We keep getting asked by schools and hobby shops for a small two-wheel robot base, sold as a kit. Pupils bolt it together with a cross-head screwdriver and pliers, no solder or glue, then add their own controller, motor driver and batteries. Plan on 10,000 kits a year. It should sell for about 20 dollars, so it has to leave us for 9 or less, packed.

It runs indoors on 6 V, on lino and short carpet. It carries 250 g of boards and batteries, does at least 0.3 m/s and climbs a 1 in 20 ramp. Keep the bare base under 150 g and inside 190 long, 115 wide and 70 high, not counting loose leads. The driver boards give 1 A a channel, and the motor leads must plug onto 0.64 mm square pins at 2.54 pitch. Boards come with all sorts of hole patterns, so the deck has to take M2.5 screws in many places. Up front we want room for a standard 9 g micro servo (body 23.2 x 12.5, M2 ear holes 28 apart, shaft 5.4 off the body's middle), with its shaft on the centre line to swing a sensor. Kids will grab a wheel with the power on for a few seconds, and shove the thing sideways, say 5 N at the tyre. Neither may break it. Teachers would also like pupils to see how the drive works inside.

Remember who we are: a hobby servo maker. Fine small mouldings are our daily work, but our machines stop at parts about 80 mm across, and I don't want moulds with side slides. Assembly is people at benches with screwdrivers and a lever press.

---

## What the base has to push and survive

The base weighs about 125 g, so with the payload it is 0.375 kg. On a 1 in 20 ramp, while gaining 0.5 m/s², it needs 0.375 × (0.49 + 0.5) = 0.37 N, rolling drag aside. On 60 mm wheels that is 0.0056 N m each.

The harder cases are the pupils' hands:
- **Wheel held with power on:** the drive sees its own stall torque.
- **Side shove:** 5 N at the tyre, 30 mm from the axle, is a moment of 150 N mm.

## Three points on the floor, one folded sheet

| Choice | Option | Verdict |
|---|---|---|
| Third support | Swivel caster | Chosen; rolls and follows turns |
| | Fixed skid | Carries about 2 N; at a friction of 0.3 it drags 0.6 N, more than the ramp asks |
| | Four driven wheels | Twice the gearmotors, against the cost aim |
| Body | Folded aluminium channel | Chosen; one piece carries everything |
| | Moulded tray | Nearly twice the 80 mm our machines take |
| | Flat plate with motor brackets | More pieces and screws for the pupil |
| Drive | Own gearmotor in a 9 g servo case | Chosen; our trade, and the case can be clear |
| | Bought in-line metal gearmotor | Fits the width, but pupils see nothing and we buy what we could make |
| | Continuous-rotation servo | Adds a circuit board and won't run from a plain motor driver |

The channel is 156 x 74 mm in 1.5 mm sheet. Its blank is some 13,000 mm², about 50 g in aluminium. In steel it would be about 150 g, the whole allowance.

The flanges hold the gearmotors, which lie with their bodies inboard and shafts outward. The tyres' middle planes stand 95 mm apart. The axle is 15 mm under the deck top and 30 mm above the floor, so the deck top is at 45 mm and its underside at 43.5 mm, the height of the caster.

## A deck for boards nobody has chosen yet

Three 3 mm slots fan out between 30.5 and 79 mm from the tail. M2.5 screws slide along them, and the changing spacing suits many hole patterns. At the nose a 23.5 x 12.8 mm window takes the micro servo crosswise. It is set 5 mm off centre, which brings the servo's shaft to about 0.4 mm from the centre line.

## 165:1 inside a servo case

A speed of 0.3 m/s on a 60 mm wheel is 95 rpm. The motor is a bought 6 V brushed type, 8 x 10 x 12 mm, with 21,500 rpm free and 0.00133 N m at stall. At 165:1 the wheel runs free at 130 rpm, or 0.41 m/s; the motor's fuse takes up to 3% of that.

Three stages would need about 5.5:1 each. With a 9-tooth pinion at 6.2 mm centres, the wheel's pitch circle is 2 × 6.2 × 49/58 = 10.5 mm. The room between the case walls is also 10.5 mm, so the teeth don't fit. Four stages do, and the largest gear is 10.1 mm over its tips.

| At each wheel | N m |
|---|---|
| Ramp and start | 0.0056 |
| Tyre slips (about 1 N on the wheel, friction 1) | 0.03 |
| Lasting rating, what the fuse holds: 0.15 × (0.2 - 0.06) / (0.65 - 0.06) | 0.036 |
| Stall: 0.00133 × 165 × 0.91⁴ | 0.15 |

On the floor, with the payload over the middle of the slots, the tyre slips before the drive reaches its lasting rating. Only a held wheel brings stall, and the teeth are sized for that. With the whole load on one tooth tip I estimate 38 MPa in PA6 (yields at 45, damp), 55 in acetal (65) and 83 in PA6-GF30 (110, damp). Module and face width grow toward the output. Nylon and acetal alternate, so no gear meshes with its own material.

A 1 A channel passes the 0.65 A of stall. With nothing to limit it, 6 × 0.65 = 3.9 W would go on heating a small motor in a plastic case that children handle. So each motor comes with a resettable chip fuse, 3.2 x 1.6 mm, soldered to one tag. It holds 0.2 A, and a slipping tyre draws 0.06 + 0.59 × 0.03/0.15 = 0.18 A. It trips at 0.46 A. The motor has 9.2 ohm and the fuse 2.6 at most, so stall at 6 V is at least 6/11.8 = 0.51 A, enough to trip it while the winding is cold and the driver drops less than 6 - 0.46 × 11.8 = 0.57 V. It resets once the power is off.

## Holding the wheel without ball bearings

Ball bearings would eat into the 9 dollars. The output gear and a hardened 1.2 mm pin are pressed together as one shaft. It runs in a plain bore of the top cover and in an acetal bush in the middle case, about 11.5 mm apart.

The side shove puts 150/11.5 = 13 N on the bush. The pin bends most where it enters the gear: 13 N × 6.5 mm / 0.17 mm³ = 500 MPa, which a 58 HRC pin stands, as it yields above 1,500. A soft steel pin would bend.

## Pieces, materials and processes

| Piece | Material | Process, and what it asks |
|---|---|---|
| Chassis | Aluminium 5052-H32, red anodised | Pierced and blanked in a two-station die, two brake bends; holes stay clear of the bends |
| Middle case, top and bottom cover | ABS of a transparent grade, clear blue | Injection moulded, straight pull, 0.6° draft |
| Shaft carrier | Acetal | Injection moulded; a flat hides the gate |
| First to third gear | PA6, acetal, PA6-GF30 | Injection moulded; the gate breaks off in a pocket |
| Output gear | Acetal | The same |
| Wheel | ABS | Injection moulded, parted in its middle plane |
| Tyre | Silicone | Compression moulded, stretched off its core |

At 20,000 of each drive piece a year, moulds should pay, and the blanking die at 10,000; the costing must show it. The largest moulding, the tyre, is 60 mm across, within our 80.

Bought parts are the motors with their fuses, the brass pinions, hardened pins, screws, nuts, wire, plugs and the complete caster. The caster has pressings, a rivet and 26 balls of its own, and tooling those for one per kit works against the price.

## Leads that pupils will pull

Each motor has a red and a black core, soldered on by us, the red one to the fuse. They leave through a notch 0.9 mm deep in the bottom cover, which squeezes the 1.1 mm insulation by 0.2 mm to keep pulls off the solder; how hard a pull it holds is still to be measured. Each lead ends in a two-way 2.54 mm socket. A notch in the deck's tail slot lets the plug through. The motors face opposite ways, so the user reverses one to drive straight.

## Bench work and pupil work

**At our benches:**
1. Press the pinion on the motor, solder the lead, push the motor into the middle case and fit the bottom cover.
2. Press in the carrier and the gear pin from above.
3. Press the output pin into its gear, outside the case, so the force never reaches the case.
4. Grease and stack the gears, with the output shaft last.
5. Close the top cover with four long screws from below.

**By the pupil:** pass each gearmotor through its window from inside and fit two M2 screws and nuts. Bolt on the caster with two M3 screws, stretch on the tyres, push the wheels onto their splines and fit one screw each. A drive comes out again the same way.

## Check against the brief

| Target | Verdict |
|---|---|
| Under 150 g | Met by estimate, about 125 g; to be weighed |
| 190 x 115 x 70 mm | Met: about 171 x 103 x 61, tyres fitted |
| 0.3 m/s with 250 g | Met by calculation: 0.40 free, about 0.38 on the ramp, with the fuse at its highest resistance |
| 1 in 20 ramp | Met: 0.0056 N m needed, 0.036 lasting |
| Lino and short carpet | Met by calculation: at 0.3 m/s the wheels still push 2 × 0.028/0.03 = 1.9 N, half the robot's weight and far above rolling drag |
| 6 V, 1 A a channel | Met: under 0.65 A at stall |
| 0.64 mm pins, 2.54 pitch | Met: the bought socket is made for both |
| M2.5 screws in many places | Met; M3 only just enters the slots |
| Micro servo on the centre line | Missed by 0.4 mm, plus 0.15 of play in the window; window and ear holes must move to 5.4 mm off centre |
| Held wheel | Teeth below yield by estimate at steady stall, the rotor's jerk in a sudden grab still to be worked out; fuse trips by calculation with 6 V at the plug and a cold winding; both to be tested |
| 5 N side shove | Pin holds by calculation; its seat in the gear and the wheel's screwed seat are to be tested |
| Screwdriver and pliers only | Met in kind: cross recesses and hex nuts; M2 and M3 recesses differ, so screws that share one driver must be chosen |
| Drive visible | Met in the hand, through the clear case; once fitted, flange and wheel hide part of it |
| 9 dollars | Not costed; served by the bought caster, plain bearings, one-piece chassis and moulds without slides; quotes, tool costs, bench time and packing have to be added up before release |

Weak spots I accept:
- **Gear centres:** the seats must lie within 0.03 mm. At an ordinary moulding scatter of 0.09 mm the first stage can lose continuous contact. The tools need our servo-gear standard and a correction after first shots.
- **Wheel rock:** bearing play lets a wheel rock about 0.35° each way.
- **Deck tilt:** the stretched tyre measures about 61 mm, which tilts the deck by about 0.35°.
- **Front side windows:** a servo fitted there with its body inboard stands in the caster wheel's sweep, so they suit builds without the caster.

One I don't accept untested:
- **Long stalls:** how hot the case gets before the fuse trips isn't known. On batteries down to 4.5 V, stall can be as low as 4.5/11.8 = 0.38 A, which a cold fuse may pass. A tripped fuse also stays at about 100 °C or more while the power is on, 0.4 mm above the ABS floor of the case. Before release we hold a wheel at 6 V and at 4.5 V, past any trip until the heat levels off, and measure how hot the case gets, also under the fuse. If the floor softens, the bottom cover must change to polycarbonate; if an untripped stall overheats the case, we need a fuse that trips lower yet holds 0.18 A.

design.py (build123d, millimetres) builds the pieces and their assembly, and ends with product, the parts list, where each made piece names the folder of its shop programs. Its other words: bodies: what moves as one, the first standing still; joins: how the copies of a body hold; joints: a tree, each at 0 in the pose drawn; couples: gears, screws, belts and cables; rolls: how it runs on the floor; cables: drawn only; order: each copy with the way it comes from, and how far; show: about six seconds of the product at work; along: threaded on before the wire is fixed; carries: the load of its use; yearly: how many are made in a year; spec: the ratings, loads, sizes and flows of such a product; drives: what moves each axis; tools: tool points with their payload; tolerances: datums, sizes and fits that matter, by piece. Part 1 of 2:

FILE: design.py
"""Two-wheel robot chassis kit: an aluminium channel, two gearmotors in servo cases, two wheels and a caster."""
import math

from build123d import *


# ---- Chassis: x from the tail edge, z = 0 on top of the deck
SHEET = 1.5
BEND_R = 1.5
LENGTH, WIDTH, HEIGHT = 156, 74, 25.5
FLANGE_L, STRIP_H = 126.5, 8
LOBE_FOOT, LOBE_SLANT, LOBE_R, LOBE_ROOT_R = 43, 18, 6, 2
NOSE_LOBE_FOOT = 45.5
WINDOW_L, WINDOW_W, WINDOW_R = 23.5, 12.8, 0.3  # takes a 9 g servo case
EAR_PITCH, EAR_HOLE = 28, 2.2  # 9 g servo ears, M2
WINDOW_DROP = 15
TAIL_WINDOW_X, NOSE_WINDOW_X, DECK_WINDOW_X = 21, 103.5, 131
DECK_WINDOW_Y = -5
NOSE_W, NOSE_TIP_W, NOSE_SLANT, NOSE_R, NOSE_TIP_R = 61, 45.5, 20, 25, 1.5
SLOT_W, SLOT_R = 3, 0.5
TAIL_SLOT_X, TAIL_SLOT_L = 6, 59
NOTCH_L, NOTCH_W = 5, 10.5
FAN_FROM, FAN_TO, FAN_Y, FAN_SLANT = 30.5, 79, 9.2, 20
NOSE_SLOT_FROM, NOSE_SLOT_TO, NOSE_SLOT_W, NOSE_SLOT_Y = 135.5, 149.5, 4.5, 24
M3_HOLE = 3.2
SPARE_HOLES = [(77, 20.5), (84, 13.5), (104, 13.5)]  # each on both sides

# ---- Gearmotor: z along the output shaft from the case's bottom, +x toward the motor
CASE_L, CASE_W, CASE_R, EDGE_R = 23.2, 12.5, 0.8, 0.4  # 9 g servo case
WALL, DRAFT, SHUT_OFF, LEAD_IN = 1.1, 0.6, 5, 0.3
GEAR_ROOM = 0.1  # the top cover's sides are so much thinner, to clear the wheels
SHAFT_OFF = 5.4  # from the output shaft to the middle of the case
LOW_SEAM, SEAM_SLANT, HIGH_SEAM = 4.5, 6, 15  # the low seam, at the middle of the case, rises toward the lead
EAR_FOOT, EAR_TOP, EAR_SPAN, EAR_W, EAR_R, EAR_SLIT = 16, 18.5, 32.3, 12, 1.5, 1.2
MOTOR_FACE, GEAR_DECK, SPIGOT_TOP, ROOF = 14.4, 15.4, 16.5, 24.9
CASE_TOP, BOSS_TOP, SPLINE_TOP = 22.5, 26.5, 30
BOSS_D, PIN_BOSS_D, PIN_CAP_D, PIN_CAP_H = 12.4, 6.8, 3.2, 0.5
SEAT_PLAY, SPIGOT_PLAY, END_PLAY = 0.05, 0.03, 0.1
GRIP = 0.02  # of the press fits in ABS and brass, on the diameter
OUTPUT_GRIP = 0.05  # of the output gear on its pin; a thick acetal hub takes 5% on so small a pin
CASE_SCREW_X, CASE_SCREW_Y, CASE_SCREW_SEAT = 20.2, 9.6, 0.6
CASE_SCREW_HOLE, CASE_SCREW_PILOT, POST_R = 1.2, 0.85, 1.5
MOTOR_D, MOTOR_FLATS, MOTOR_L, MOTOR_PLAY = 10, 8, 12, 0.1  # can of a size M10 motor
MOTOR_SHAFT_D, MOTOR_SHAFT_L, ROTOR_PLAY, BUSH_D, BUSH_H = 1, 3, 0.01, 3, 0.8
TAG_W, TAG_T, TAG_L, TAG_Y = 1.2, 0.3, 1.1, 2.6
FUSE_L, FUSE_W, FUSE_T = 3.2, 1.6, 0.7  # resettable chip fuse of size 1206, on the red core's tag
PIN_X, MOTOR_X = 6.2, 11.6  # the gear pin's and the motor's axis
PIN_D, PIN_L, PIN_CHAMFER, PIN_END_ROOM = 1.2, 14, 0.15, 0.2
PIN_PLAY, PIN_SEAT_PLAY = 0.04, 0.02  # in the bores that run, and in the top cover
GEAR_PIN_TOP, OUTPUT_PIN_TOP, THRUST_D = 26.3, 24.4, 2.6
PARTITION, BAY_ROOF = 1.4, 13.9
CARRIER_D, CARRIER_L, CARRIER_FLANGE_D, CARRIER_FLANGE_T = 3, 3, 4.6, 0.8
CARRIER_FLAT = 2  # from the axis; the flat on the flange makes room for the gate's stub
TONGUE_L, TONGUE_T, TONGUE_TOP, LEDGE_L = 3, 1.2, 6.8, 1.6
SPLINE_D, SPLINE_ROOT, SPLINE_TEETH, SPLINE_L = 4.8, 4.3, 21, 3.2  # micro servo spline of 21 teeth
JOURNAL_D, JOURNAL_PLAY, SHOULDER_D = 5, 0.1, 7
WHEEL_SCREW_PILOT, WHEEL_SCREW_DEPTH = 1.6, 4.8

# Gear stages: module, teeth of pinion and wheel, the pinion's profile shift, tip diameters of pinion and wheel; 165 to 1 in all
STAGES = [(0.2, 9, 46, 0.7, 2.4, 9.2), (0.3, 9, 33, 0.33, 3.45, 10.1), (0.3, 10, 32, 0.35, 3.7, 9.85), (0.4, 8, 22, 0.22, 4.15, 9.85)]
PRESSURE_ANGLE, TIP_ROOM, BACKLASH = 25, 0.07, 0.04
SEAT_POSITION, FIT_BAND = 0.03, [-0.01, 0.01]  # the zone of each seat, and the limits of each bore and journal
# Heights of each wheel's underside, the wheel's top and the gear's top
FIRST_GEAR, SECOND_GEAR, THIRD_GEAR, OUTPUT_GEAR = (15.65, 16.6, 18.3), (16.95, 17.95, 20.75), (18.4, 20.5, 24.8), (20.85, 24.65, 24.8)
GATE_R = 2.8  # from the axis; a pocket under each wheel hides the stub of its pin gate
THIN_GATE, THICK_GATE = (0.6, 1.6, 0.3), (1.2, 1.8, 0.6)  # in thin and in thick wheels: the gate's diameter, the pocket's diameter and depth
CENTRING_D, CENTRING_H, CENTRING_R = 3, 0.3, 0.2  # the second gear's recess for the top of the shaft carrier
PINION_FROM, PINION_L = 15.4, 1.9

# ---- Wheel: z = 0 in its middle plane, +z outward
TYRE_D, WHEEL_W, TYRE_R = 60, 8, 1.2
RIBS, GROOVE_W, GROOVE_DEPTH = 120, 0.6, 0.4
RIM_D, RIM_BORE = 50.5, 47.3
RIDGE_D, RIDGE_W, RIM_DRAFT = 56, 2.4, 1
TYRE_STRETCH = 1.1  # its bore is moulded 2% under the rim
HUB_D, HUB_T, HUB_HOLE, HUB_PITCH = 19, 4.4, 3.1, 12.7
HUB_SCREW_HOLE, HUB_CORE_DEPTH = 2.4, 2.8
SOCKET_D, SOCKET_FLOOR, SOCKET_L, SPLINE_PLAY = 7.2, 0.5, 3, 0.04
SPOKES, SPOKE_ROOT, SPOKE_TIP, SPOKE_R, SPOKE_BLEND = 5, (6.1, 4.2), (5, 2.8), 0.8, 1
SPOKE_SLOT = [(11.5, 1.15, 1), (21.7, 0.85, 0.6)]  # its two ends: distance from the axis, half width, corner radius
WHEEL_TURN = (43, -62)

# ---- Caster, a bought unit: z down from the underside of the deck, the wheel trails at +x
CASTER_X, CASTER_TURN = 96.5, -3
CASTER_T, CASTER_L, CASTER_W, CASTER_R = 1, 31, 38, 3
CASTER_HOLES_X, CASTER_HOLES_Y, CASTER_HOLE = 24, 31, 3.4
DOME_H, LIP_H, LIP_R, DOME_SLANT, FORM_R = 1.2, 0.9, 11, 35, 1.5
BALL_D, BALL_PLAY = 2.5, 0.05
UPPER_BALLS, UPPER_TRACK_R, LOWER_BALLS, CROWN_STEP, CROWN_SLANT = 16, 8, 10, 1.75, 45
CROWN_D, FORK_W, WAIST_R, FORK_R = 23, 20, 4.5, 3
SKIRT_H, SKIRT_X, FORK_BACK, LEG_R, TRAIL = 10.5, -4, 13, 5, 10.5
CUP_T, CUP_D, CUP_FLAT_D, CUP_RIM, CUP_DISH = 0.8, 16, 12, 0.4, 0.5
KING_SET_D, KING_SET_H = 6, 1.3
KING_D, KING_HEAD_D, KING_HEAD_H, KING_TAIL_D = 4.5, 6, 0.9, 3.5
RIVET_PLAY, SWIVEL_PLAY, ROLLER_PLAY = 0.2, 0.5, 0.3
ROLLER_D, ROLLER_W, ROLLER_R, ROLLER_RIM, ROLLER_HUB_D = 32, 14, 1.5, 3.2, 10
ROLLER_WEB, ROLLER_DRAFT = 3, 1.5
AXLE_D, AXLE_HEAD_D, AXLE_HEAD_H, AXLE_BORE, AXLE_ROLL_D, AXLE_ROLL_H = 4, 7, 1.3, 2.8, 6, 0.7
AXLE_BORE_L = 2.5

# ---- Screws: diameter, length, head diameter, head height. Nuts: thread, across flats, height
CASE_SCREW, WHEEL_SCREW = (1, 19, 1.9, 0.8), (2, 7, 3.2, 1.5)
WHEEL_SCREW_WASHER = (4.6, 0.4)  # formed under its head: diameter, thickness
MOTOR_SCREW, CASTER_SCREW = (2, 6, 4, 1.6), (3, 8, 6.9, 1.9)
MOTOR_NUT, CASTER_NUT = (2, 4, 1.6), (3, 5.5, 2.4)

# ---- Leads, and their plugs: two ways at 2.54 mm pitch, for 0.64 mm square pins
WIRE_D = 1.1
WIRE_PINCH = 0.2  # by which the notch squeezes the insulation
PLUG_PITCH, PLUG_L = 2.54, 14
PLUG_SOCKET, PLUG_MOUTH, PLUG_LATCH, PLUG_KEY = 0.9, 1.6, (2.5, 1.5, 0.8), (6, 0.8, 0.5)
PLUG_AT = [((-27, -33, 30), -35), ((-35, -16, 26), 70)]  # right and left: place and heading
LEAD_BOWS = [[], [((-26, -4, 30), 50)]]  # where a lead bows on its way to the plug: place and heading
COIL_X, COIL_Y, COIL_Z, COIL_R, COIL_PITCH, COIL_TURNS = -4, (-25, 4), 28, 5, 4.5, 3

# ---- Sizes that follow
AXLE_X, AXLE_Z = TAIL_WINDOW_X - SHAFT_OFF, TYRE_D / 2
DECK_Z = AXLE_Z + WINDOW_DROP
CASE_Y = WIDTH / 2 - SHEET - EAR_TOP
WHEEL_Z = SPLINE_TOP + SOCKET_FLOOR
CENTRES = [MOTOR_X - PIN_X, PIN_X, PIN_X, PIN_X]
MOTOR_BACK = MOTOR_FACE - MOTOR_L
PIN_BOSS_R = PIN_D / 2 + WALL
GEAR_PIN_FOOT, OUTPUT_PIN_FOOT = GEAR_PIN_TOP - PIN_L, OUTPUT_PIN_TOP - PIN_L
JOURNAL_Z = (ROOF + BOSS_TOP) / 2
CARRIER_SEAT = GEAR_DECK - CARRIER_FLANGE_T
CARRIER_FLOOR = OUTPUT_PIN_FOOT - END_PLAY
CARRIER_RECESS_D = CARRIER_FLANGE_D + 2 * LEAD_IN
SEAM = Location((SHAFT_OFF, 0, LOW_SEAM), (0, SEAM_SLANT, 0))
SEAM_FOOT, SEAM_HEAD = (LOW_SEAM + i * (CASE_L / 2 + EDGE_R) * math.tan(math.radians(SEAM_SLANT)) for i in (-1, 1))
RATIO = math.prod(large / small for _, small, large, *_ in STAGES)
CASE_SCREWS = [(SHAFT_OFF + i * CASE_SCREW_X / 2, j * CASE_SCREW_Y / 2) for i in (-1, 1) for j in (-1, 1)]
EARS = [(SHAFT_OFF + i * EAR_PITCH / 2, 0) for i in (-1, 1)]
CASTER_Z = DECK_Z - SHEET
CASTER_SCREWS = [(CASTER_X + CASTER_HOLES_X / 2, j * CASTER_HOLES_Y / 2) for j in (-1, 1)]
ROLLER_Z = CASTER_Z - ROLLER_D / 2
TRACK_R = (BALL_D + BALL_PLAY) / 2
UPPER_BALL_Z = DOME_H + CASTER_T + TRACK_R
LEDGE_Z = UPPER_BALL_Z + TRACK_R
LOWER_BALL_Z = LEDGE_Z - CROWN_STEP + CASTER_T + TRACK_R
TRACK_BEND = TRACK_R + CASTER_T / 2
TRACK_LEAD = TRACK_BEND * math.tan(math.radians(CROWN_SLANT / 2))
LOWER_TRACK_R = UPPER_TRACK_R - CROWN_STEP / math.tan(math.radians(CROWN_SLANT)) - 2 * TRACK_LEAD
CUP_Z = LOWER_BALL_Z + TRACK_R
CUP_SEAT = CUP_Z - CUP_DISH

LOW, HIGH = (Align.CENTER, Align.CENTER, Align.MIN), (Align.CENTER, Align.CENTER, Align.MAX)


def tan(degrees):
    return math.tan(math.radians(degrees))


def polar(radius, degrees):
    return (radius * math.cos(math.radians(degrees)), radius * math.sin(math.radians(degrees)))


def outline(corners):
    """A face through corners (x, y) or (x, y, radius)."""
    clockwise = sum(a[0] * b[1] - a[1] * b[0] for a, b in zip(corners, [*corners[1:], corners[0]])) < 0
    with BuildSketch(mode=Mode.PRIVATE) as face:
        Polygon(*[c[:2] for c in (corners[::-1] if clockwise else corners)], align=None)
        for x, y, radius in (c for c in corners if len(c) == 3 and c[2]):
            fillet(face.vertices().sort_by_distance((x, y, 0))[0], radius)
    return face.sketch.face()


def both_sides(half):
    """The corners of one side, then their mirror image about the x axis."""
    return half + [(c[0], -c[1], *c[2:]) for c in reversed(half)]


def skin(line, offset):
    """The corners of a sheet's face, at an offset to the left of its middle line."""
    corners = []
    for k, (x, y, *radius) in enumerate(line):
        ways = [math.atan2(b[1] - a[1], b[0] - a[0]) for a, b in zip(line, line[1:])][max(k - 1, 0):k + 1]
        turn, way = ways[-1] - ways[0], (ways[0] + ways[-1]) / 2
        step = offset / math.cos(turn / 2)
        corners.append((x - step * math.sin(way), y + step * math.cos(way), *[r - math.copysign(1, turn) * offset for r in radius]))
    return corners


def sheet_section(line, thickness):
    return outline(skin(line, thickness / 2) + skin(line, -thickness / 2)[::-1])


# ---------------------------------------------------------------- Chassis

def deck_outline():
    """One side of the flat nose, from its root to its tip."""
    shoulder = LENGTH - (NOSE_W - NOSE_TIP_W) / 2 / tan(NOSE_SLANT)
    return [(FLANGE_L, NOSE_W / 2), (shoulder, NOSE_W / 2, NOSE_R), (LENGTH, NOSE_TIP_W / 2, NOSE_TIP_R)]


def flange_outline():
    """The lower edge of a flange from tail to nose: x, depth under the deck's top, radius."""
    lean, back = (HEIGHT - STRIP_H) * tan(LOBE_SLANT), FLANGE_L - NOSE_LOBE_FOOT
    return [(0, STRIP_H, LOBE_R), (lean, HEIGHT, LOBE_R), (LOBE_FOOT - lean, HEIGHT, LOBE_R), (LOBE_FOOT, STRIP_H, LOBE_ROOT_R),
            (back, STRIP_H, LOBE_ROOT_R), (back + lean, HEIGHT, LOBE_R), (FLANGE_L - lean, HEIGHT, LOBE_R), (FLANGE_L, STRIP_H, LOBE_R)]


def window(x, y, along_x=True):
    a, b = (WINDOW_L / 2, WINDOW_W / 2) if along_x else (WINDOW_W / 2, WINDOW_L / 2)
    return [(x + i * a, y + j * b, WINDOW_R) for i, j in ((-1, -1), (1, -1), (1, 1), (-1, 1))]


def deck_slots():
    edge = TAIL_SLOT_X + SLOT_W
    tail = [(TAIL_SLOT_X, TAIL_SLOT_L / 2), (edge, TAIL_SLOT_L / 2), (edge, NOTCH_W / 2), (edge + NOTCH_L, NOTCH_W / 2)]
    fans = []
    for side in (-1, 0, 1):
        near, far = side * FAN_Y, side * (FAN_Y + (FAN_TO - FAN_FROM) * tan(FAN_SLANT))
        half = SLOT_W / 2 / math.cos(math.radians(side * FAN_SLANT))
        fans.append([(FAN_FROM, far - half), (FAN_TO, near - half), (FAN_TO, near + half), (FAN_FROM, far + half)])
    inner = NOSE_SLOT_TO - NOSE_SLOT_W
    nose = [(inner, NOSE_SLOT_Y - SLOT_W - (inner - NOSE_SLOT_FROM) * tan(NOSE_SLANT)), (NOSE_SLOT_FROM, NOSE_SLOT_Y - SLOT_W),
            (NOSE_SLOT_FROM, NOSE_SLOT_Y), (NOSE_SLOT_TO, NOSE_SLOT_Y - (NOSE_SLOT_TO - NOSE_SLOT_FROM) * tan(NOSE_SLANT))]
    return [[(x, y, SLOT_R) for x, y in slot] for slot in (both_sides(tail), *fans, both_sides(nose))] + [window(DECK_WINDOW_X, DECK_WINDOW_Y, False)]


def deck_holes():
    """x, y and diameter of the deck's round holes."""
    spare = [(x, side * y) for x, y in SPARE_HOLES for side in (-1, 1)]
    return [(x, y, M3_HOLE) for x, y in spare + CASTER_SCREWS] + [(DECK_WINDOW_X, DECK_WINDOW_Y + i * EAR_PITCH / 2, EAR_HOLE) for i in (-1, 1)]


def make_chassis():
    outer = BEND_R + SHEET
    middle = WIDTH / 2 - SHEET / 2
    channel = sheet_section([(-middle, -outer), (-middle, -SHEET / 2, BEND_R + SHEET / 2), (middle, -SHEET / 2, BEND_R + SHEET / 2), (middle, -outer)], SHEET)
    flange = outline([(0, -outer), *[(x, -depth, r) for x, depth, r in flange_outline()], (FLANGE_L, -outer)])
    with BuildPart() as chassis:
        with BuildSketch(Plane.YZ):
            add(channel)
        extrude(amount=FLANGE_L)
        with BuildSketch():
            add(outline(both_sides(deck_outline())))
        extrude(amount=-SHEET)
        with BuildSketch(Plane.XZ.offset(WIDTH / 2 - SHEET), Plane.XZ.offset(-WIDTH / 2)):
            add(flange)
            for x in (TAIL_WINDOW_X, NOSE_WINDOW_X):
                add(outline(window(x, -WINDOW_DROP)), mode=Mode.SUBTRACT)
                with Locations((x - EAR_PITCH / 2, -WINDOW_DROP), (x + EAR_PITCH / 2, -WINDOW_DROP)):
                    Circle(EAR_HOLE / 2, mode=Mode.SUBTRACT)
        extrude(amount=SHEET)
        with BuildSketch():
            add([outline(slot) for slot in deck_slots()])
            for x, y, d in deck_holes():
                with Locations((x, y)):
                    Circle(d / 2)
        extrude(amount=-SHEET, mode=Mode.SUBTRACT)
    return chassis.part


# ---------------------------------------------------------------- Gears

def involute(angle):
    return math.tan(angle) - angle


def teeth(number, pinion):
    """The involute outline of a stage's pinion or wheel, with full round roots and a tooth on +x. The wheel's shift is what leaves the backlash."""
    (module, small, large, shift, *tips), centres, angle = STAGES[number], CENTRES[number], math.radians(PRESSURE_ANGLE)
    working = math.acos(module * (small + large) / 2 * math.cos(angle) / centres)
    shifts = ((involute(working) - involute(angle)) * (small + large) - BACKLASH / module) / (2 * math.tan(angle))
    count, shift, (own, mate) = (small, shift, tips) if pinion else (large, shifts - shift, tips[::-1])
    base, tip, root = module * count / 2 * math.cos(angle), own / 2, centres - mate / 2 - TIP_ROOM

    def slope(radius):
        return math.acos(min(base / radius, 1))

    def half(radius):
        return math.degrees((math.pi / 2 + 2 * shift * math.tan(angle)) / count + involute(angle) - involute(slope(radius)))

    foot = root
    for _ in range(5):  # where the root's arc meets the flank
        gap = math.radians(180 / count - half(foot))
        foot = root + foot * gap * math.tan(math.pi / 4 - (slope(foot) + gap) / 2)
    start = max(base, foot)
    radii = [start + (tip - start) * (k / 5) ** 1.5 for k in range(6)]
    with BuildSketch(mode=Mode.PRIVATE) as gear:
        with BuildLine():
            for k in range(count):
                at, then = 360 * k / count, 360 * (k + 1) / count
                for side in (-1, 1):
                    Spline([polar(r, at + side * half(r)) for r in radii])
                    if foot < base:
                        Line(polar(foot, at + side * half(base)), polar(base, at + side * half(base)))
                Line(polar(tip, at - half(tip)), polar(tip, at + half(tip)))
                ThreePointArc(polar(foot, at + half(foot)), polar(root, (at + then) / 2), polar(foot, then - half(foot)))
        make_face()
    return gear.sketch.face()


def bore(d, depth, lead_in=LEAD_IN):
    """What a bore takes away, from its chamfered mouth at z = 0 upward."""
    with BuildPart(mode=Mode.PRIVATE) as room:
        Cylinder(d / 2, depth, align=LOW)
        Cone(d / 2 + lead_in, d / 2, lead_in, align=LOW)
    return room.part


def downward(x, z):
    return Location((x, 0, z), (180, 0, 0))


def spline(play=0):
    step = 360 / SPLINE_TEETH
    corners = [(SPLINE_ROOT, -0.38), (SPLINE_D, -0.12), (SPLINE_D, 0.12), (SPLINE_ROOT, 0.38)]  # diameter, share of a pitch
    return outline([polar((d + play) / 2, (k + share) * step) for k in range(SPLINE_TEETH) for d, share in corners])


def compound_gear(number, heights, gate):
    """The wheel of one stage under the pinion of the next, loose on a pin."""
    low, face, top = heights
    with BuildPart() as gear:
        extrude(teeth(number, False), amount=face - low, dir=(0, 0, 1))
        extrude(teeth(number + 1, True), amount=top - low, dir=(0, 0, 1))
        add(bore(PIN_D + PIN_PLAY, top - low), mode=Mode.SUBTRACT)
        with Locations((GATE_R, 0)):
            Cylinder(gate[1] / 2, gate[2], align=LOW, mode=Mode.SUBTRACT)
    return gear.part


def make_pinion():
    with BuildPart() as pinion:
        extrude(teeth(0, True), amount=PINION_L, dir=(0, 0, 1))
        add(bore(MOTOR_SHAFT_D - GRIP, PINION_L, PIN_CHAMFER), mode=Mode.SUBTRACT)
    return pinion.part


def make_first_gear():
    return compound_gear(0, FIRST_GEAR, THIN_GATE)


def make_second_gear():
    """The output pin enters it from above; until then its recess centres it on the shaft carrier."""
    top = SECOND_GEAR[2] - SECOND_GEAR[0]
    with BuildPart() as gear:
        add(compound_gear(1, SECOND_GEAR, THIN_GATE))
        with BuildSketch(Plane.XZ):
            add(outline([(0, 0), (CENTRING_D / 2, 0), (CENTRING_D / 2, CENTRING_H, CENTRING_R), (0, CENTRING_H)]))
        revolve(mode=Mode.SUBTRACT)
        with Locations(downward(0, top)):
            add(bore(PIN_D + PIN_PLAY, top), mode=Mode.SUBTRACT)
    return gear.part


def make_third_gear():
    return compound_gear(2, THIRD_GEAR, THICK_GATE)


def make_output_gear():
    """The output pin is pressed into it on the bench, to the floor of its bore; the two make one shaft, which runs in the top cover and in the shaft carrier."""
    face, shoulder, top = (z - OUTPUT_GEAR[0] for z in (*OUTPUT_GEAR[1:], SPLINE_TOP))
    with BuildPart() as gear:
        extrude(spline(), amount=top)
        with BuildSketch(Plane.XZ):
            Polygon((SPLINE_D / 2 - LEAD_IN, top), (SPLINE_D / 2 + LEAD_IN, top - 2 * LEAD_IN), (SPLINE_D / 2 + LEAD_IN, top), align=None)
        revolve(mode=Mode.SUBTRACT)
        Cylinder((JOURNAL_D - JOURNAL_PLAY) / 2, top - SPLINE_L, align=LOW)
        Cylinder(SHOULDER_D / 2, shoulder, align=LOW)
        extrude(teeth(3, False), amount=face, dir=(0, 0, 1))
        add(bore(PIN_D - OUTPUT_GRIP, OUTPUT_PIN_TOP - OUTPUT_GEAR[0]), mode=Mode.SUBTRACT)
        with Locations((GATE_R, 0)):
            Cylinder(THICK_GATE[1] / 2, THICK_GATE[2], align=LOW, mode=Mode.SUBTRACT)
        with Locations(downward(0, top)):
            add(bore(WHEEL_SCREW_PILOT, WHEEL_SCREW_DEPTH), mode=Mode.SUBTRACT)
    return gear.part


# ---------------------------------------------------------------- Gearmotor case

def case_plan(inset=0):
    with BuildSketch(mode=Mode.PRIVATE) as plan:
        with Locations((SHAFT_OFF, 0)):
            RectangleRounded(CASE_L - 2 * inset, CASE_W - 2 * inset, CASE_R)
    return plan.sketch.face()


def room_side(play=0):
    """One side of the room inside the walls, from tail to motor end, with a screw post left in each corner."""
    a, b = CASE_L / 2 - WALL - play, CASE_W / 2 - WALL - play
    x, y, r = CASE_SCREW_X / 2 - POST_R - play, CASE_SCREW_Y / 2 - POST_R - play, POST_R + play
    return [(SHAFT_OFF - a, y), (SHAFT_OFF - x, y, r), (SHAFT_OFF - x, b), (SHAFT_OFF + x, b), (SHAFT_OFF + x, y, r), (SHAFT_OFF + a, y)]


def room_plan(play=0):
    return outline(both_sides(room_side(play)))


def bay_plan():
    """Where a servo has its potentiometer: from the tail posts to the partition."""
    return outline(both_sides([*room_side()[:3], (MOTOR_X - MOTOR_FLATS / 2 - PARTITION, CASE_W / 2 - WALL, CASE_R)]))


def boss_plan(inset=0):
    with BuildSketch(mode=Mode.PRIVATE) as plan:
        Circle(BOSS_D / 2 - inset)
        with Locations((PIN_X, 0)):
            Circle(PIN_BOSS_D / 2 - inset)
        fillet([v for v in plan.vertices() if abs(v.Y) > PIN_D], EDGE_R + inset)
    return plan.sketch.face()


def motor_plan(play=0):
    with BuildSketch(mode=Mode.PRIVATE) as plan:
        Circle((MOTOR_D + play) / 2)
        Rectangle(MOTOR_FLATS + play, 2 * MOTOR_D, mode=Mode.INTERSECT)
    return plan.sketch.face()


def drafted(plan, wide, narrow, radius=0):
    """A prism that has the plan, symmetric about x, at one height and narrows to the other, where its edge may be rounded."""
    with BuildPart(mode=Mode.PRIVATE) as prism:
        extrude(plan, amount=abs(narrow - wide), taper=DRAFT)
        if radius:
            fillet(prism.faces().sort_by(Axis.Z)[-1].edges(), radius)
    return Location((0, 0, wide), (0 if narrow > wide else 180, 0, 0)) * prism.part


def lean(height):
    return height * tan(DRAFT)


def lead_notch():
    """The notch that pinches the lead against the middle case."""
    with BuildPart(mode=Mode.PRIVATE) as notch:
        with BuildSketch(Plane(SEAM)):
            with Locations((-CASE_L / 2, 0)):
                Rectangle(4 * WALL, 2 * (WIRE_D + WIRE_D * tan(SHUT_OFF)))
        extrude(amount=WIRE_PINCH - WIRE_D, taper=SHUT_OFF)
    return notch.part


def make_middle_case():
    half, (tail, across) = (HIGH_SEAM - SEAM_FOOT) / 2, room_side(SPIGOT_PLAY - GEAR_ROOM)[0]
    with BuildPart() as case:
        add(drafted(case_plan(), SEAM_FOOT, HIGH_SEAM))
        with BuildSketch(Plane.XY.offset(HIGH_SEAM)):  # spigot for the top cover
            add(room_plan(SPIGOT_PLAY - GEAR_ROOM))
        extrude(amount=GEAR_DECK - HIGH_SEAM)
        with Locations((tail + WALL / 2, 0, GEAR_DECK), (2 * SHAFT_OFF - tail - WALL / 2, 0, GEAR_DECK)):  # they guide the cover before it meets the gear pin
            Box(WALL, 2 * across, SPIGOT_TOP - GEAR_DECK, align=LOW)
        chamfer(case.edges().group_by(Axis.Z)[-1], LEAD_IN)
        add(drafted(bay_plan(), SEAM_FOOT, BAY_ROOF), mode=Mode.SUBTRACT)
        for x, radius, floor in ((PIN_X, PIN_BOSS_R, GEAR_PIN_FOOT), (0, CARRIER_D / 2 + WALL, CARRIER_FLOOR)):  # bosses of gear pin and carrier
            with Locations((x, 0, BAY_ROOF)):
                Cone(radius - lean(BAY_ROOF - floor + WALL), radius, BAY_ROOF - floor + WALL, align=HIGH)
        with Locations((MOTOR_X, 0)):
            add(drafted(motor_plan(MOTOR_PLAY + 2 * lean(MOTOR_FACE - SEAM_FOOT)), SEAM_FOOT, MOTOR_FACE, EDGE_R), mode=Mode.SUBTRACT)
        with Locations((PIN_X, 0, GEAR_DECK)):  # the first gear's thrust pad
            Cylinder(THRUST_D / 2, FIRST_GEAR[0] - END_PLAY - GEAR_DECK, align=LOW)
        with Locations((0, 0, GEAR_DECK)):
            Hole(CARRIER_RECESS_D / 2, CARRIER_FLANGE_T)
        # Motor bush, gear pin and carrier are pressed into their seats
        with Locations((MOTOR_X, 0, MOTOR_FACE)):
            add(bore(BUSH_D - GRIP, GEAR_DECK - MOTOR_FACE), mode=Mode.SUBTRACT)
        for x, d, mouth, floor in ((PIN_X, PIN_D, FIRST_GEAR[0] - END_PLAY, GEAR_PIN_FOOT), (0, CARRIER_D, CARRIER_SEAT, CARRIER_FLOOR)):
            with Locations(downward(x, mouth)):
                add(bore(d - GRIP, mouth - floor), mode=Mode.SUBTRACT)
        with Locations(*[(x, y, SEAM_FOOT + half) for x, y in CASE_SCREWS]):  # cored from both ends
            for align, ends in ((LOW, (0, lean(half))), (HIGH, (lean(half), 0))):
                Cone(CASE_SCREW_HOLE / 2 + ends[0], CASE_SCREW_HOLE / 2 + ends[1], half, align=align, mode=Mode.SUBTRACT)
        split(bisect_by=Plane(SEAM), keep=Keep.TOP)
    return case.part


def make_top_cover():
    pilot, step = CASE_SCREW_SEAT + CASE_SCREW[1] + WALL / 2 - HIGH_SEAM, lean(CASE_TOP - EAR_FOOT) + SEAT_PLAY / 2
    with BuildPart() as cover:
        with BuildSketch(Plane.XY.offset(HIGH_SEAM)):
            add(case_plan())
        extrude(amount=EAR_FOOT - HIGH_SEAM)
        add(drafted(case_plan(), EAR_FOOT, CASE_TOP, EDGE_R))
        add(drafted(boss_plan(step), CASE_TOP - WALL, BOSS_TOP, EDGE_R))
        with BuildSketch(Plane.XY.offset(EAR_FOOT)):
            with Locations((SHAFT_OFF, 0)):
                RectangleRounded(EAR_SPAN, EAR_W, EAR_R)
            with Locations(*EARS):
                Circle(EAR_HOLE / 2, mode=Mode.SUBTRACT)
            with Locations((SHAFT_OFF - EAR_SPAN / 2, 0), (SHAFT_OFF + EAR_SPAN / 2, 0)):
                Rectangle(EAR_SPAN - EAR_PITCH, EAR_SLIT, mode=Mode.SUBTRACT)
        extrude(amount=EAR_TOP - EAR_FOOT)
        add(drafted(room_plan(-GEAR_ROOM), HIGH_SEAM, CASE_TOP - WALL), mode=Mode.SUBTRACT)
        add(drafted(boss_plan(step + WALL - GEAR_ROOM), CASE_TOP - WALL, ROOF, LEAD_IN), mode=Mode.SUBTRACT)
        with Locations((0, 0, ROOF)):  # the output gear's bearing
            add(bore(JOURNAL_D, BOSS_TOP - ROOF), mode=Mode.SUBTRACT)
        with Locations((PIN_X, 0, BOSS_TOP)):  # cap and seat of the gear pin
            Cone(PIN_CAP_D / 2, PIN_CAP_D / 2 - PIN_CAP_H, PIN_CAP_H, align=LOW)
        with Locations((PIN_X, 0, ROOF)):
            add(bore(PIN_D + PIN_SEAT_PLAY, GEAR_PIN_TOP + PIN_END_ROOM - ROOF), mode=Mode.SUBTRACT)
        with Locations(*[(x, y, HIGH_SEAM) for x, y in CASE_SCREWS]):
            Cone(CASE_SCREW_PILOT / 2, CASE_SCREW_PILOT / 2 - lean(pilot), pilot, align=LOW, mode=Mode.SUBTRACT)
    return cover.part


def make_bottom_cover():
    inner, ledge = CASE_W / 2 - WALL, MOTOR_BACK - 2 * END_PLAY
    with BuildPart() as cover:
        add(drafted(case_plan(), SEAM_HEAD, 0, EDGE_R))
        add(drafted(room_plan(), SEAM_HEAD, WALL), mode=Mode.SUBTRACT)
        with BuildSketch(Plane.XY.offset(SEAM_HEAD)):
            with Locations((MOTOR_X, 0)):
                add(motor_plan(MOTOR_PLAY))
        extrude(amount=ledge - SEAM_HEAD, mode=Mode.SUBTRACT)
        for side in (-1, 1):
            with Locations((MOTOR_X, side * (inner - LEDGE_L / 4), WALL)):  # ledges behind the motor
                Box(TONGUE_T, 1.5 * LEDGE_L, ledge - WALL, align=LOW)
        with BuildSketch(Plane.XY.offset(WALL)):  # the tongues' roots, one with the wall up to the seam
            with GridLocations(0, 2 * inner, 1, 2):
                Rectangle(TONGUE_L, TONGUE_T)
        extrude(amount=SEAM_HEAD - WALL, taper=DRAFT)
        split(bisect_by=Plane(SEAM), keep=Keep.BOTTOM)
        with BuildSketch(Plane.XY.offset(WALL)):  # tongues that locate the cover
            with GridLocations(0, 2 * inner - TONGUE_T, 1, 2):
                Rectangle(TONGUE_L, TONGUE_T)
        extrude(amount=TONGUE_TOP - WALL, taper=DRAFT)
        chamfer(cover.edges().group_by(Axis.Z)[-1], LEAD_IN)
        add(lead_notch(), mode=Mode.SUBTRACT)
        with BuildSketch():  # corner seats for the screw heads
            with Locations(*[(x + math.copysign(WALL, x), y + math.copysign(WALL, y)) for x, y in CASE_SCREWS]):
                RectangleRounded(4 * WALL, 4 * WALL, WALL)
        extrude(amount=CASE_SCREW_SEAT, mode=Mode.SUBTRACT)
        with Locations(*CASE_SCREWS):
            Hole(CASE_SCREW_HOLE / 2)
    return cover.part


def make_shaft_carrier():
    """A flanged bush, the inner bearing of the output pin; its top is the second gear's thrust pad. The flange seats at z = 0."""
    top = SECOND_GEAR[0] + CENTRING_H - END_PLAY - CARRIER_SEAT
    with BuildPart() as carrier:
        Cylinder(CARRIER_D / 2, CARRIER_L, align=HIGH)
        chamfer(carrier.edges().group_by(Axis.Z)[0], LEAD_IN)
        Cylinder(CARRIER_FLANGE_D / 2, CARRIER_FLANGE_T, align=LOW)
        split(bisect_by=Plane.YZ.offset(CARRIER_FLAT), keep=Keep.BOTTOM)
        Cylinder(THRUST_D / 2, top, align=LOW)
        with Locations(downward(0, top)):
            add(bore(PIN_D + PIN_PLAY, top + CARRIER_L), mode=Mode.SUBTRACT)
    return carrier.part


def make_motor_can():
    with BuildPart() as can:
        extrude(motor_plan(), amount=-MOTOR_L)
        fillet(can.edges().group_by(Axis.Z)[-1], EDGE_R)
        with Locations((0, 0, -MOTOR_L - BUSH_H)):
            Cylinder(BUSH_D / 2, MOTOR_L + 2 * BUSH_H, align=LOW)
        with Locations((0, -TAG_Y, -MOTOR_L), (0, TAG_Y, -MOTOR_L)):
            Box(TAG_W, TAG_T, TAG_L, align=HIGH)
        with Locations((-TAG_W / 2, TAG_Y, -MOTOR_L - TAG_L / 2)):  # the fuse, soldered to the tag's edge
            Box(FUSE_L, FUSE_W, FUSE_T, align=(Align.MAX, Align.CENTER, Align.CENTER))
        with Locations((0, 0, BUSH_H)):
            Hole((MOTOR_SHAFT_D + ROTOR_PLAY) / 2, MOTOR_L + BUSH_H)
    return can.part


def make_motor_rotor():
    with BuildPart() as rotor:
        with Locations((0, 0, MOTOR_SHAFT_L)):
            Cylinder(MOTOR_SHAFT_D / 2, MOTOR_L + MOTOR_SHAFT_L - END_PLAY, align=HIGH)
        chamfer(rotor.edges().filter_by(GeomType.CIRCLE), PIN_CHAMFER)
    return rotor.part


# ---------------------------------------------------------------- Wheel and tyre

def rim_seat(under=0):
    """The rim's outer face from one side to the other, or a tyre's bore so far under it: radius, z."""
    edge, foot = RIM_D / 2, RIM_D / 2 + (WHEEL_W - RIDGE_W) / 2 * tan(RIM_DRAFT)
    lead_in = [(edge - under, WHEEL_W / 2 - under)] if under else []
    return both_sides([(edge, WHEEL_W / 2), *lead_in, (foot - under, RIDGE_W / 2), (RIDGE_D / 2 - under, RIDGE_W / 2)])


def make_wheel():
    bore, socket_mouth = RIM_BORE / 2 + WHEEL_W / 2 * tan(RIM_DRAFT), -SOCKET_FLOOR - SOCKET_L
    with BuildPart() as spoke:
        for radius, size in ((HUB_D / 2 - WALL, SPOKE_ROOT), ((RIM_BORE + RIM_D) / 4, SPOKE_TIP)):
            with BuildSketch(Plane.YZ.offset(radius)):
                RectangleRounded(*size, SPOKE_R)
        loft()
        extrude(outline(both_sides(SPOKE_SLOT)), amount=HUB_T, both=True, mode=Mode.SUBTRACT)
    with BuildPart() as wheel:
        with BuildSketch(Plane.XZ.rotated((0, 0, 180 / SPOKES))):
            with BuildLine():
                Polyline((bore, WHEEL_W / 2), *rim_seat(), (bore, -WHEEL_W / 2))
                ThreePointArc((bore, -WHEEL_W / 2), (RIM_BORE / 2, 0), (bore, WHEEL_W / 2))
            make_face()
        revolve()
        with PolarLocations(0, SPOKES):
            add(spoke.part)
        fillet([e for e in wheel.edges() if all(abs(math.hypot(p.X, p.Y) - RIM_BORE / 2) < 0.05 for p in (e @ 0, e @ 0.5, e @ 1))], SPOKE_BLEND)
        Cylinder(HUB_D / 2, HUB_T)
        with Locations((0, 0, socket_mouth)):
            Cylinder(SOCKET_D / 2, SOCKET_L, align=LOW)
            Cone(SPLINE_D / 2 + LEAD_IN / 3, SPLINE_ROOT / 2, LEAD_IN, align=LOW, mode=Mode.SUBTRACT)
        with BuildSketch(Plane.XY.offset(socket_mouth)):
            add(spline(SPLINE_PLAY))
        extrude(amount=SOCKET_L, mode=Mode.SUBTRACT)
        Hole(HUB_SCREW_HOLE / 2)
        with Locations((0, -HUB_PITCH / 2), (0, HUB_PITCH / 2)):
            Hole(HUB_HOLE / 2)
        with Locations((-HUB_PITCH / 2, 0, -HUB_T / 2), (HUB_PITCH / 2, 0, -HUB_T / 2)):  # cored from the inner face
            Cylinder(HUB_HOLE / 2, HUB_CORE_DEPTH, align=LOW, mode=Mode.SUBTRACT)
    return wheel.part


def make_tyre():
    section = outline([*rim_seat(TYRE_STRETCH / 2), (TYRE_D / 2, -WHEEL_W / 2, TYRE_R), (TYRE_D / 2, WHEEL_W / 2, TYRE_R)])
    with BuildPart() as tyre:
        with BuildSketch(Plane.XZ):
            add(section)
        revolve()
        with PolarLocations(TYRE_D / 2, RIBS, 180 / RIBS):
            Box(2 * GROOVE_DEPTH, GROOVE_W, WHEEL_W, mode=Mode.SUBTRACT)
    return tyre.part


# ---------------------------------------------------------------- Caster

def plate_line(out):
    """The middle line of the plate's pressed boss, from the swivel axis outward."""
    flat, lip = CASTER_T / 2, DOME_H + LIP_H + CASTER_T / 2
    track = UPPER_TRACK_R + TRACK_BEND * tan(DOME_SLANT / 2)
    return [(0, flat + DOME_H), (track, flat + DOME_H, TRACK_BEND), (track + LIP_H / tan(DOME_SLANT), lip, FORM_R),
            (LIP_R, lip, FORM_R), (LIP_R + (lip - flat) / tan(DOME_SLANT), flat, FORM_R), (out, flat)]


def crown_line(out):
    """The middle line of the fork's crown: one flank is the track of both rows of balls."""
    ledge = LEDGE_Z + CASTER_T / 2
    return [(0, ledge - CROWN_STEP), (LOWER_TRACK_R + TRACK_LEAD, ledge - CROWN_STEP, TRACK_BEND), (UPPER_TRACK_R - TRACK_LEAD, ledge, TRACK_BEND), (out, ledge)]


def cup_line(out):
    """The middle line of the cup: the flank of its dished centre is the inner track of the lower balls."""
    floor, bend = CUP_Z + CUP_T / 2, TRACK_R + CUP_T / 2
    track = LOWER_TRACK_R - bend * tan(DOME_SLANT / 2)
    drop = CUP_RIM * (2 * out - CUP_FLAT_D) / (CUP_D - CUP_FLAT_D)
    return [(0, floor - CUP_DISH), (track - CUP_DISH / tan(DOME_SLANT), floor - CUP_DISH, CUP_T), (track, floor, bend),
            (CUP_FLAT_D / 2, floor, 2 * FORM_R), (out, floor - drop)]


def make_caster_plate():
    with BuildPart() as plate:
        with BuildSketch(Plane.XZ):
            add(sheet_section(plate_line(CASTER_W), CASTER_T))
        revolve()
        with BuildSketch():
            RectangleRounded(CASTER_L, CASTER_W, CASTER_R)
            with GridLocations(CASTER_HOLES_X, CASTER_HOLES_Y, 2, 2):
                Circle(CASTER_HOLE / 2, mode=Mode.SUBTRACT)
            Circle(KING_TAIL_D / 2, mode=Mode.SUBTRACT)
        extrude(amount=LEDGE_Z, mode=Mode.INTERSECT)
    return plate.part


def fork_form(offset, depth):
    """What lies inside a face of the drawn fork: offset is half the sheet inward, or less half of it outward."""
    inset = CASTER_T / 2 + offset
    radius, half, ledge = CROWN_D / 2 - inset, FORK_W / 2 - inset, LEDGE_Z + inset
    race = skin(crown_line(radius), offset)
    with BuildPart(mode=Mode.PRIVATE) as form:
        with BuildSketch(Plane.XY.offset(ledge)) as plan:
            Circle(radius)
            Rectangle(2 * FORK_W, 2 * half, align=(Align.MIN, Align.CENTER))
            fillet(plan.vertices().filter_by_position(Axis.X, 1, radius), WAIST_R + inset)
        extrude(amount=depth - ledge)
        fillet(form.edges().group_by(Axis.Z)[0].filter_by_position(Axis.X, -radius - 1, 1.5 * FORK_W), FORK_R - inset)
        with BuildSketch(Plane.XZ):
            add(outline([*race[:-1], (UPPER_TRACK_R + CASTER_T / 5, ledge), (UPPER_TRACK_R, ledge + FORK_R), (0, ledge + FORK_R)]))
        revolve()
    return form.part


def fork_side():
    """The trimmed edge as seen from the side: x, z, radius."""
    to_axle = Vector(TRAIL - SKIRT_X, ROLLER_Z - SKIRT_H)
    slope = math.degrees(math.atan2(to_axle.Y, to_axle.X) + math.asin(LEG_R / to_axle.length))
    tip = ROLLER_Z + LEG_R
    return [(-FORK_W, 0), (FORK_BACK, 0), (FORK_BACK, SKIRT_H, FORK_W), (TRAIL + LEG_R, ROLLER_Z - LEG_R, FORK_W), (TRAIL + LEG_R, tip, LEG_R - 0.1),
            (SKIRT_X + (tip - SKIRT_H) / tan(slope), tip, LEG_R - 0.1), (SKIRT_X, SKIRT_H, LEG_R), (-FORK_W, SKIRT_H)]


def make_caster_fork():
    depth = ROLLER_Z + 2 * LEG_R
    with BuildPart() as fork:
        add(fork_form(-CASTER_T / 2, depth))
        add(fork_form(CASTER_T / 2, depth), mode=Mode.SUBTRACT)
        with BuildSketch(Plane.XZ):
            add(outline(fork_side()))
            with Locations((TRAIL, ROLLER_Z)):
                Circle((AXLE_D + RIVET_PLAY) / 2, mode=Mode.SUBTRACT)
        extrude(amount=FORK_W, both=True, mode=Mode.INTERSECT)
        Hole((KING_D + SWIVEL_PLAY) / 2)
    return fork.part


def make_retaining_cup():
    with BuildPart() as cup:
        with BuildSketch(Plane.XZ):
            add(sheet_section(cup_line(CUP_D), CUP_T))
        revolve()
        Cylinder(CUP_D / 2, 2 * CUP_Z, align=LOW, mode=Mode.INTERSECT)
        Hole(KING_TAIL_D / 2)
    return cup.part


def make_king_rivet():
    """Its two shoulders are riveted tight to plate and cup, and set the play of the balls."""
    shank, tail, shoulder, seat = KING_D / 2, KING_TAIL_D / 2, DOME_H + CASTER_T, CUP_SEAT + CUP_T
    head = [(0, DOME_H - KING_HEAD_H), (KING_HEAD_D / 2, DOME_H - KING_HEAD_H, 0.4), (KING_HEAD_D / 2, DOME_H)]
    body = [(tail, DOME_H), (tail, shoulder), (shank, shoulder), (shank, CUP_SEAT), (tail, CUP_SEAT), (tail, seat)]
    with BuildPart() as rivet:
        with BuildSketch(Plane.XZ):
            add(outline([*head, *body, (KING_SET_D / 2, seat), (KING_SET_D / 2, seat + KING_SET_H, 0.8 * KING_SET_H), (0, seat + KING_SET_H)]))
        revolve()
    return rivet.part


def axle_head():
    """The axle's domed head and the start of its shank: radius, z from the middle of the fork."""
    seat = -FORK_W / 2
    return [(0, seat - AXLE_HEAD_H), (AXLE_HEAD_D / 4, seat - AXLE_HEAD_H, AXLE_D), (AXLE_HEAD_D / 2, seat - AXLE_HEAD_H / 3, 0.3), (AXLE_HEAD_D / 2, seat), (AXLE_D / 2, seat)]


def make_caster_axle():
    end, floor = FORK_W / 2, FORK_W / 2 - AXLE_BORE_L
    rolled = [(AXLE_D / 2, end), (AXLE_ROLL_D / 2, end), (AXLE_ROLL_D / 2, end + AXLE_ROLL_H, 0.5), (AXLE_BORE / 2, end + AXLE_ROLL_H, 0.8)]
    with BuildPart() as axle:
        with BuildSketch(Plane.XZ):
            add(outline([*axle_head(), *rolled, (AXLE_BORE / 2, floor), (0, floor - AXLE_BORE / 4)]))
        revolve()
    return axle.part


def make_caster_wheel():
    side, web, hub = ROLLER_W / 2, ROLLER_WEB / 2, FORK_W / 2 - CASTER_T - ROLLER_PLAY
    bore, rim, slope = (AXLE_D + ROLLER_PLAY) / 2, ROLLER_D / 2 - ROLLER_RIM, tan(ROLLER_DRAFT)
    half = [(bore + hub * tan(DRAFT), hub), (ROLLER_HUB_D / 2, hub, 0.5), (ROLLER_HUB_D / 2 + (hub - web) * slope, web, ROLLER_R),
            (rim - (side - web) * slope, web, ROLLER_R), (rim, side, 0.5), (ROLLER_D / 2 - side * tan(DRAFT), side, ROLLER_R)]
    with BuildPart() as wheel:
        with BuildSketch(Plane.XZ):
            add(outline([(bore, 0), *half, (ROLLER_D / 2, 0), *both_sides(half)[len(half):]]))
        revolve()
    return wheel.part

# ---------------------------------------------------------------- Standard parts

def pan_screw(d, length, head_d, head_h, tapping=False, truss=False, washer=None):
    """A screw with a cross recess. A tapping screw has a point, a truss head a wide low dome, a washer head a collar."""
    crown = [(head_d / 2, 0.3 * head_h), (0.25 * head_d, head_h, 0.6 * head_d)] if truss else [(head_d / 2, head_h, 0.6 * head_h)]
    tip = [(0.1 * d, -length), (d / 2, 0.8 * d - length)] if tapping else [(0.38 * d, -length), (d / 2, 0.12 * d - length)]
    with BuildPart() as screw:
        with BuildSketch(Plane.XZ):
            add(outline([(0, -length), *tip, (d / 2, 0), (head_d / 2, 0), *crown, (0, head_h)]))
        revolve()
        if washer:
            Cylinder(washer[0] / 2, washer[1], align=LOW)
        with BuildSketch(Plane.XZ, Plane.YZ):
            Polygon((-0.28 * head_d, head_h), (-0.08 * head_d, 0.3 * head_h), (0.08 * head_d, 0.3 * head_h), (0.28 * head_d, head_h), align=None)
        extrude(amount=0.06 * head_d, both=True, mode=Mode.SUBTRACT)
    return screw.part


def hex_nut(d, flats, height):
    corner = flats / math.sqrt(3)
    bevel = (corner - 0.49 * flats) * tan(30)
    with BuildPart() as nut:
        with BuildSketch(Plane.XZ):
            Polygon((d / 2, 0), (0.49 * flats, 0), (1.01 * corner, bevel), (1.01 * corner, height - bevel), (0.49 * flats, height), (d / 2, height), align=None)
        revolve()
        with BuildSketch():
            RegularPolygon(corner, 6, rotation=30)
        extrude(amount=height, mode=Mode.INTERSECT)
    return nut.part


def make_pin():
    with BuildPart() as pin:
        Cylinder(PIN_D / 2, PIN_L, align=LOW)
        chamfer(pin.edges().filter_by(GeomType.CIRCLE), PIN_CHAMFER)
    return pin.part


def make_ball():
    with BuildPart() as ball:
        Sphere(BALL_D / 2)
    return ball.part


def make_plug():
    """The wires enter at x = 0; the sockets open toward -x. A rib on one side keys it."""
    with BuildPart() as plug:
        Box(PLUG_L, 2 * PLUG_PITCH, PLUG_PITCH, align=(Align.MAX, Align.CENTER, Align.CENTER))
        with Locations((PLUG_KEY[0] / 2 - PLUG_L, 0, -PLUG_PITCH / 2)):
            Box(*PLUG_KEY, align=HIGH)
        for y in (-PLUG_PITCH / 2, PLUG_PITCH / 2):
            with Locations((-PLUG_L, y, 0)):
                Box(PLUG_L, PLUG_SOCKET, PLUG_SOCKET, mode=Mode.SUBTRACT)
            with Locations((0, y, 0)):
                Box(2 * WIRE_D, PLUG_MOUTH, PLUG_MOUTH, mode=Mode.SUBTRACT)
            with Locations((-PLUG_L / 2, y, PLUG_PITCH / 2)):
                Box(*PLUG_LATCH, mode=Mode.SUBTRACT)
    return plug.part


# ---------------------------------------------------------------- Places

SIDES = ("right", "left")
ROBOT = Rot(0, 0, -90)  # the chassis's own x, tail to nose, lies along -y
DRIVES = [ROBOT * Location((AXLE_X, out * CASE_Y, AXLE_Z), (-90 * out, 0, 0)) for out in (-1, 1)]
CASTER = ROBOT * Location((CASTER_X, 0, CASTER_Z), (180, 0, 0))
FORK = CASTER * Rot(0, 0, CASTER_TURN)
ROLLER = FORK * Location((TRAIL, 0, ROLLER_Z), (-90, 0, 0))


def train(turn):
    """Places of output gear, third, second and first gear and pinion, in mesh for an angle of the wheel."""
    xs = [0, PIN_X, 0, PIN_X, MOTOR_X]
    zs = [OUTPUT_GEAR[0], THIRD_GEAR[0], SECOND_GEAR[0], FIRST_GEAR[0], PINION_FROM]
    turns = [turn]
    for (_, small, large, *_), here, there in zip(reversed(STAGES), xs, xs[1:]):
        toward = 0 if there > here else 180
        turns.append((toward + 180 + 180 / small - (turns[-1] - toward) * large / small) % 360)
    return [Location((x, 0, z), (0, 0, a)) for x, z, a in zip(xs, zs, turns)]


TRAINS = [[drive * place for place in train(turn)] for drive, turn in zip(DRIVES, WHEEL_TURN)]
WHEELS = [drive * Location((0, 0, WHEEL_Z), (0, 0, turn)) for drive, turn in zip(DRIVES, WHEEL_TURN)]
PLUGS = [ROBOT * Location(at, (0, 0, heading)) for at, heading in PLUG_AT]

if __name__ == "__main__":
    middle_case, top_cover, bottom_cover, carrier = make_middle_case(), make_top_cover(), make_bottom_cover(), make_shaft_carrier()
    can, rotor, pinion = make_motor_can(), make_motor_rotor(), make_pinion()
    first, second, third, output = make_first_gear(), make_second_gear(), make_third_gear(), make_output_gear()
    wheel, tyre, ball, plug, pin = make_wheel(), make_tyre(), make_ball(), make_plug(), make_pin()
    case_screw, wheel_screw = pan_screw(*CASE_SCREW, tapping=True), pan_screw(*WHEEL_SCREW, washer=WHEEL_SCREW_WASHER)
    motor_screw, motor_nut = pan_screw(*MOTOR_SCREW), hex_nut(*MOTOR_NUT)
    caster_screw, caster_nut = pan_screw(*CASTER_SCREW, truss=True), hex_nut(*CASTER_NUT)
    assembly = Compound(children=[
        ROBOT * Pos(0, 0, DECK_Z) * make_chassis(),  # Chassis-1
        *[drive * middle_case for drive in DRIVES],  # Middle case
        *[drive * top_cover for drive in DRIVES],  # Top cover
        *[drive * bottom_cover for drive in DRIVES],  # Bottom cover
        *[drive * Pos(0, 0, CARRIER_SEAT) * carrier for drive in DRIVES],  # Shaft carrier
        *[drive * Pos(MOTOR_X, 0, MOTOR_FACE) * can for drive in DRIVES],  # Motor can
        *[drive * Pos(MOTOR_X, 0, MOTOR_FACE) * rotor for drive in DRIVES],  # Motor rotor
        *[drive * Pos(PIN_X, 0, GEAR_PIN_FOOT) * pin for drive in DRIVES],  # Gear pin
        *[drive * Pos(0, 0, OUTPUT_PIN_FOOT) * pin for drive in DRIVES],  # Output pin
        *[places[4] * pinion for places in TRAINS],  # Pinion
        *[places[3] * first for places in TRAINS],  # First gear
        *[places[2] * second for places in TRAINS],  # Second gear
        *[places[1] * third for places in TRAINS],  # Third gear
        *[places[0] * output for places in TRAINS],  # Output gear
        *[drive * Location((x, y, CASE_SCREW_SEAT), (180, 0, 0)) * case_screw for drive in DRIVES for x, y in CASE_SCREWS],  # Case screw
        *[drive * Pos(x, y, EAR_TOP + SHEET) * motor_screw for drive in DRIVES for x, y in EARS],  # Motor screw
        *[drive * Location((x, y, EAR_FOOT), (180, 0, 0)) * motor_nut for drive in DRIVES for x, y in EARS],  # Motor nut
        *[place * wheel for place in WHEELS],  # Wheel
        *[place * tyre for place in WHEELS],  # Tyre
        *[place * Pos(0, 0, HUB_T / 2) * wheel_screw for place in WHEELS],  # Wheel screw
        CASTER * make_caster_plate(),  # Caster plate-1
        CASTER * make_king_rivet(),  # King rivet-1
        CASTER * make_retaining_cup(),  # Retaining cup-1
        *[CASTER * Pos(*polar(UPPER_TRACK_R, 360 * k / UPPER_BALLS), UPPER_BALL_Z) * ball for k in range(UPPER_BALLS)],  # Ball
        *[CASTER * Pos(*polar(LOWER_TRACK_R, 360 * k / LOWER_BALLS), LOWER_BALL_Z) * ball for k in range(LOWER_BALLS)],  # Ball
        FORK * make_caster_fork(),  # Caster fork-1
        ROLLER * make_caster_axle(),  # Caster axle-1
        ROLLER * make_caster_wheel(),  # Caster wheel-1
        *[ROBOT * Pos(x, y, DECK_Z) * caster_screw for x, y in CASTER_SCREWS],  # Caster screw
        *[ROBOT * Location((x, y, CASTER_Z - CASTER_T), (180, 0, 0)) * caster_nut for x, y in CASTER_SCREWS],  # Caster nut
        *[place * plug for place in PLUGS],  # Plug
    ])


def copies(name, first, last):
    return [f"{name}-{k}" for k in range(first, last + 1)]


def point(place, *at):
    return [round(v, 3) for v in (place * Pos(*at)).position]


def way(place, *along):
    return [round(v, 4) for v in (place * Pos(*along)).position - place.position]


def wire(n, core):
    """One core (-1 or 1) of drive n's lead: from the motor's tag through the notch and a loose coil to its way in the plug."""
    drive, plug, beside = DRIVES[n], PLUGS[n], core * WIRE_D / 2
    fuse = FUSE_L if core > 0 else 0  # the red core starts at the fuse's far end
    stations = [(drive, (MOTOR_X - TAG_W / 2 - fuse, core * TAG_Y, MOTOR_BACK - TAG_L / 2), (-1, 0, 0))]
    stations += [(drive * SEAM, (x - CASE_L / 2, beside, (WIRE_PINCH - WIRE_D) / 2), (-1, 0, 0)) for x in (3 * WALL, -WALL)]
    for quarter in range(4 * COIL_TURNS + 1):
        (y, z), (dy, dz) = polar(COIL_R, -90 - 90 * quarter), polar(1, 180 - 90 * quarter)
        stations.append((ROBOT, (COIL_X - COIL_PITCH * quarter / 4 - beside, COIL_Y[n] + y, COIL_Z + z), (-COIL_PITCH / (2 * math.pi * COIL_R), dy, dz)))
    stations += [(ROBOT * Location(at, (0, 0, heading)), (0, beside, 0), (-1, 0, 0)) for at, heading in LEAD_BOWS[n]]
    stations.append((plug, (-WIRE_D, core * PLUG_PITCH / 2, 0), (-1, 0, 0)))
    return {"d": WIRE_D, "finish": "red plastic" if core > 0 else "black plastic", "through": [["chassis", point(place, *at), way(place, *along)] for place, at, along in stations]}


def gearmotor_steps(n, out):
    """Gearmotor n is built on the bench, with grease on pins, teeth and journal; out is the way of its output shaft."""
    below, above = [-out, 0, 0], [out, 0, 0]
    return [
        {"put": [f"Middle case-{n}"]},
        {"group": f"motor {n}", "steps": [{"put": [f"Motor can-{n}", f"Motor rotor-{n}"]}, {"put": [f"Pinion-{n}"], "from": above, "travel": 5}]},
        {"put": [f"@motor {n}"], "from": below, "travel": 18},
        {"put": [f"Bottom cover-{n}"], "from": below, "travel": 12},
        {"put": [f"Shaft carrier-{n}"], "from": above, "travel": 8},
        {"put": [f"Gear pin-{n}"], "from": above, "travel": 12},
        *[{"put": [f"{gear}-{n}"], "from": above, "travel": 14} for gear in ("First gear", "Second gear", "Third gear")],
        {"group": f"output shaft {n}", "steps": [{"put": [f"Output gear-{n}"]}, {"put": [f"Output pin-{n}"], "from": below, "travel": 5}]},
        {"put": [f"@output shaft {n}"], "from": above, "travel": 18},
        {"put": [f"Top cover-{n}"], "from": above, "travel": 18},
        {"put": copies("Case screw", 4 * n - 3, 4 * n), "from": below, "travel": 22},
    ]


MOTOR_RPM, MOTOR_STALL, STAGE_EFFICIENCY = 21500, 0.00133, 0.91
FREE_AMPS, STALL_AMPS, FUSE_HOLD = 0.06, 0.65, 0.2
MOTOR = (f"brushed DC motor M10, 8 x 10 x 12, 6 V, {MOTOR_RPM} rpm, stall {MOTOR_STALL} N m at {STALL_AMPS} A, with ring varistor for suppression "
         f"and a 1206 resettable fuse soldered to one tag, hold {FUSE_HOLD} A, trip 0.46 A, 2.6 ohm at most")
PINION = (f"brass motor pinion, module {STAGES[0][0]}, {STAGES[0][1]} teeth, {PRESSURE_ANGLE} degrees, profile shift +{STAGES[0][3]}, "
          f"{STAGES[0][4]} over the tips, press fit on a {MOTOR_SHAFT_D} mm shaft")
PEAK = round(MOTOR_STALL * RATIO * STAGE_EFFICIENCY ** len(STAGES), 2)
RATED = round(PEAK * (FUSE_HOLD - FREE_AMPS) / (STALL_AMPS - FREE_AMPS), 3)
PIN = {"bought": f"hardened and ground steel pin {PIN_D} x {PIN_L}, 58 HRC", "material": "bearing steel 100Cr6", "finish": "steel", "grams": 0.12}
CASE_FINISH = "#1434d8 translucent plastic"
GEARS = [("wheel", "Output gear", 0), ("third gear", "Third gear", PIN_X), ("second gear", "Second gear", 0), ("first gear", "First gear", PIN_X), ("rotor", "Pinion", MOTOR_X)]
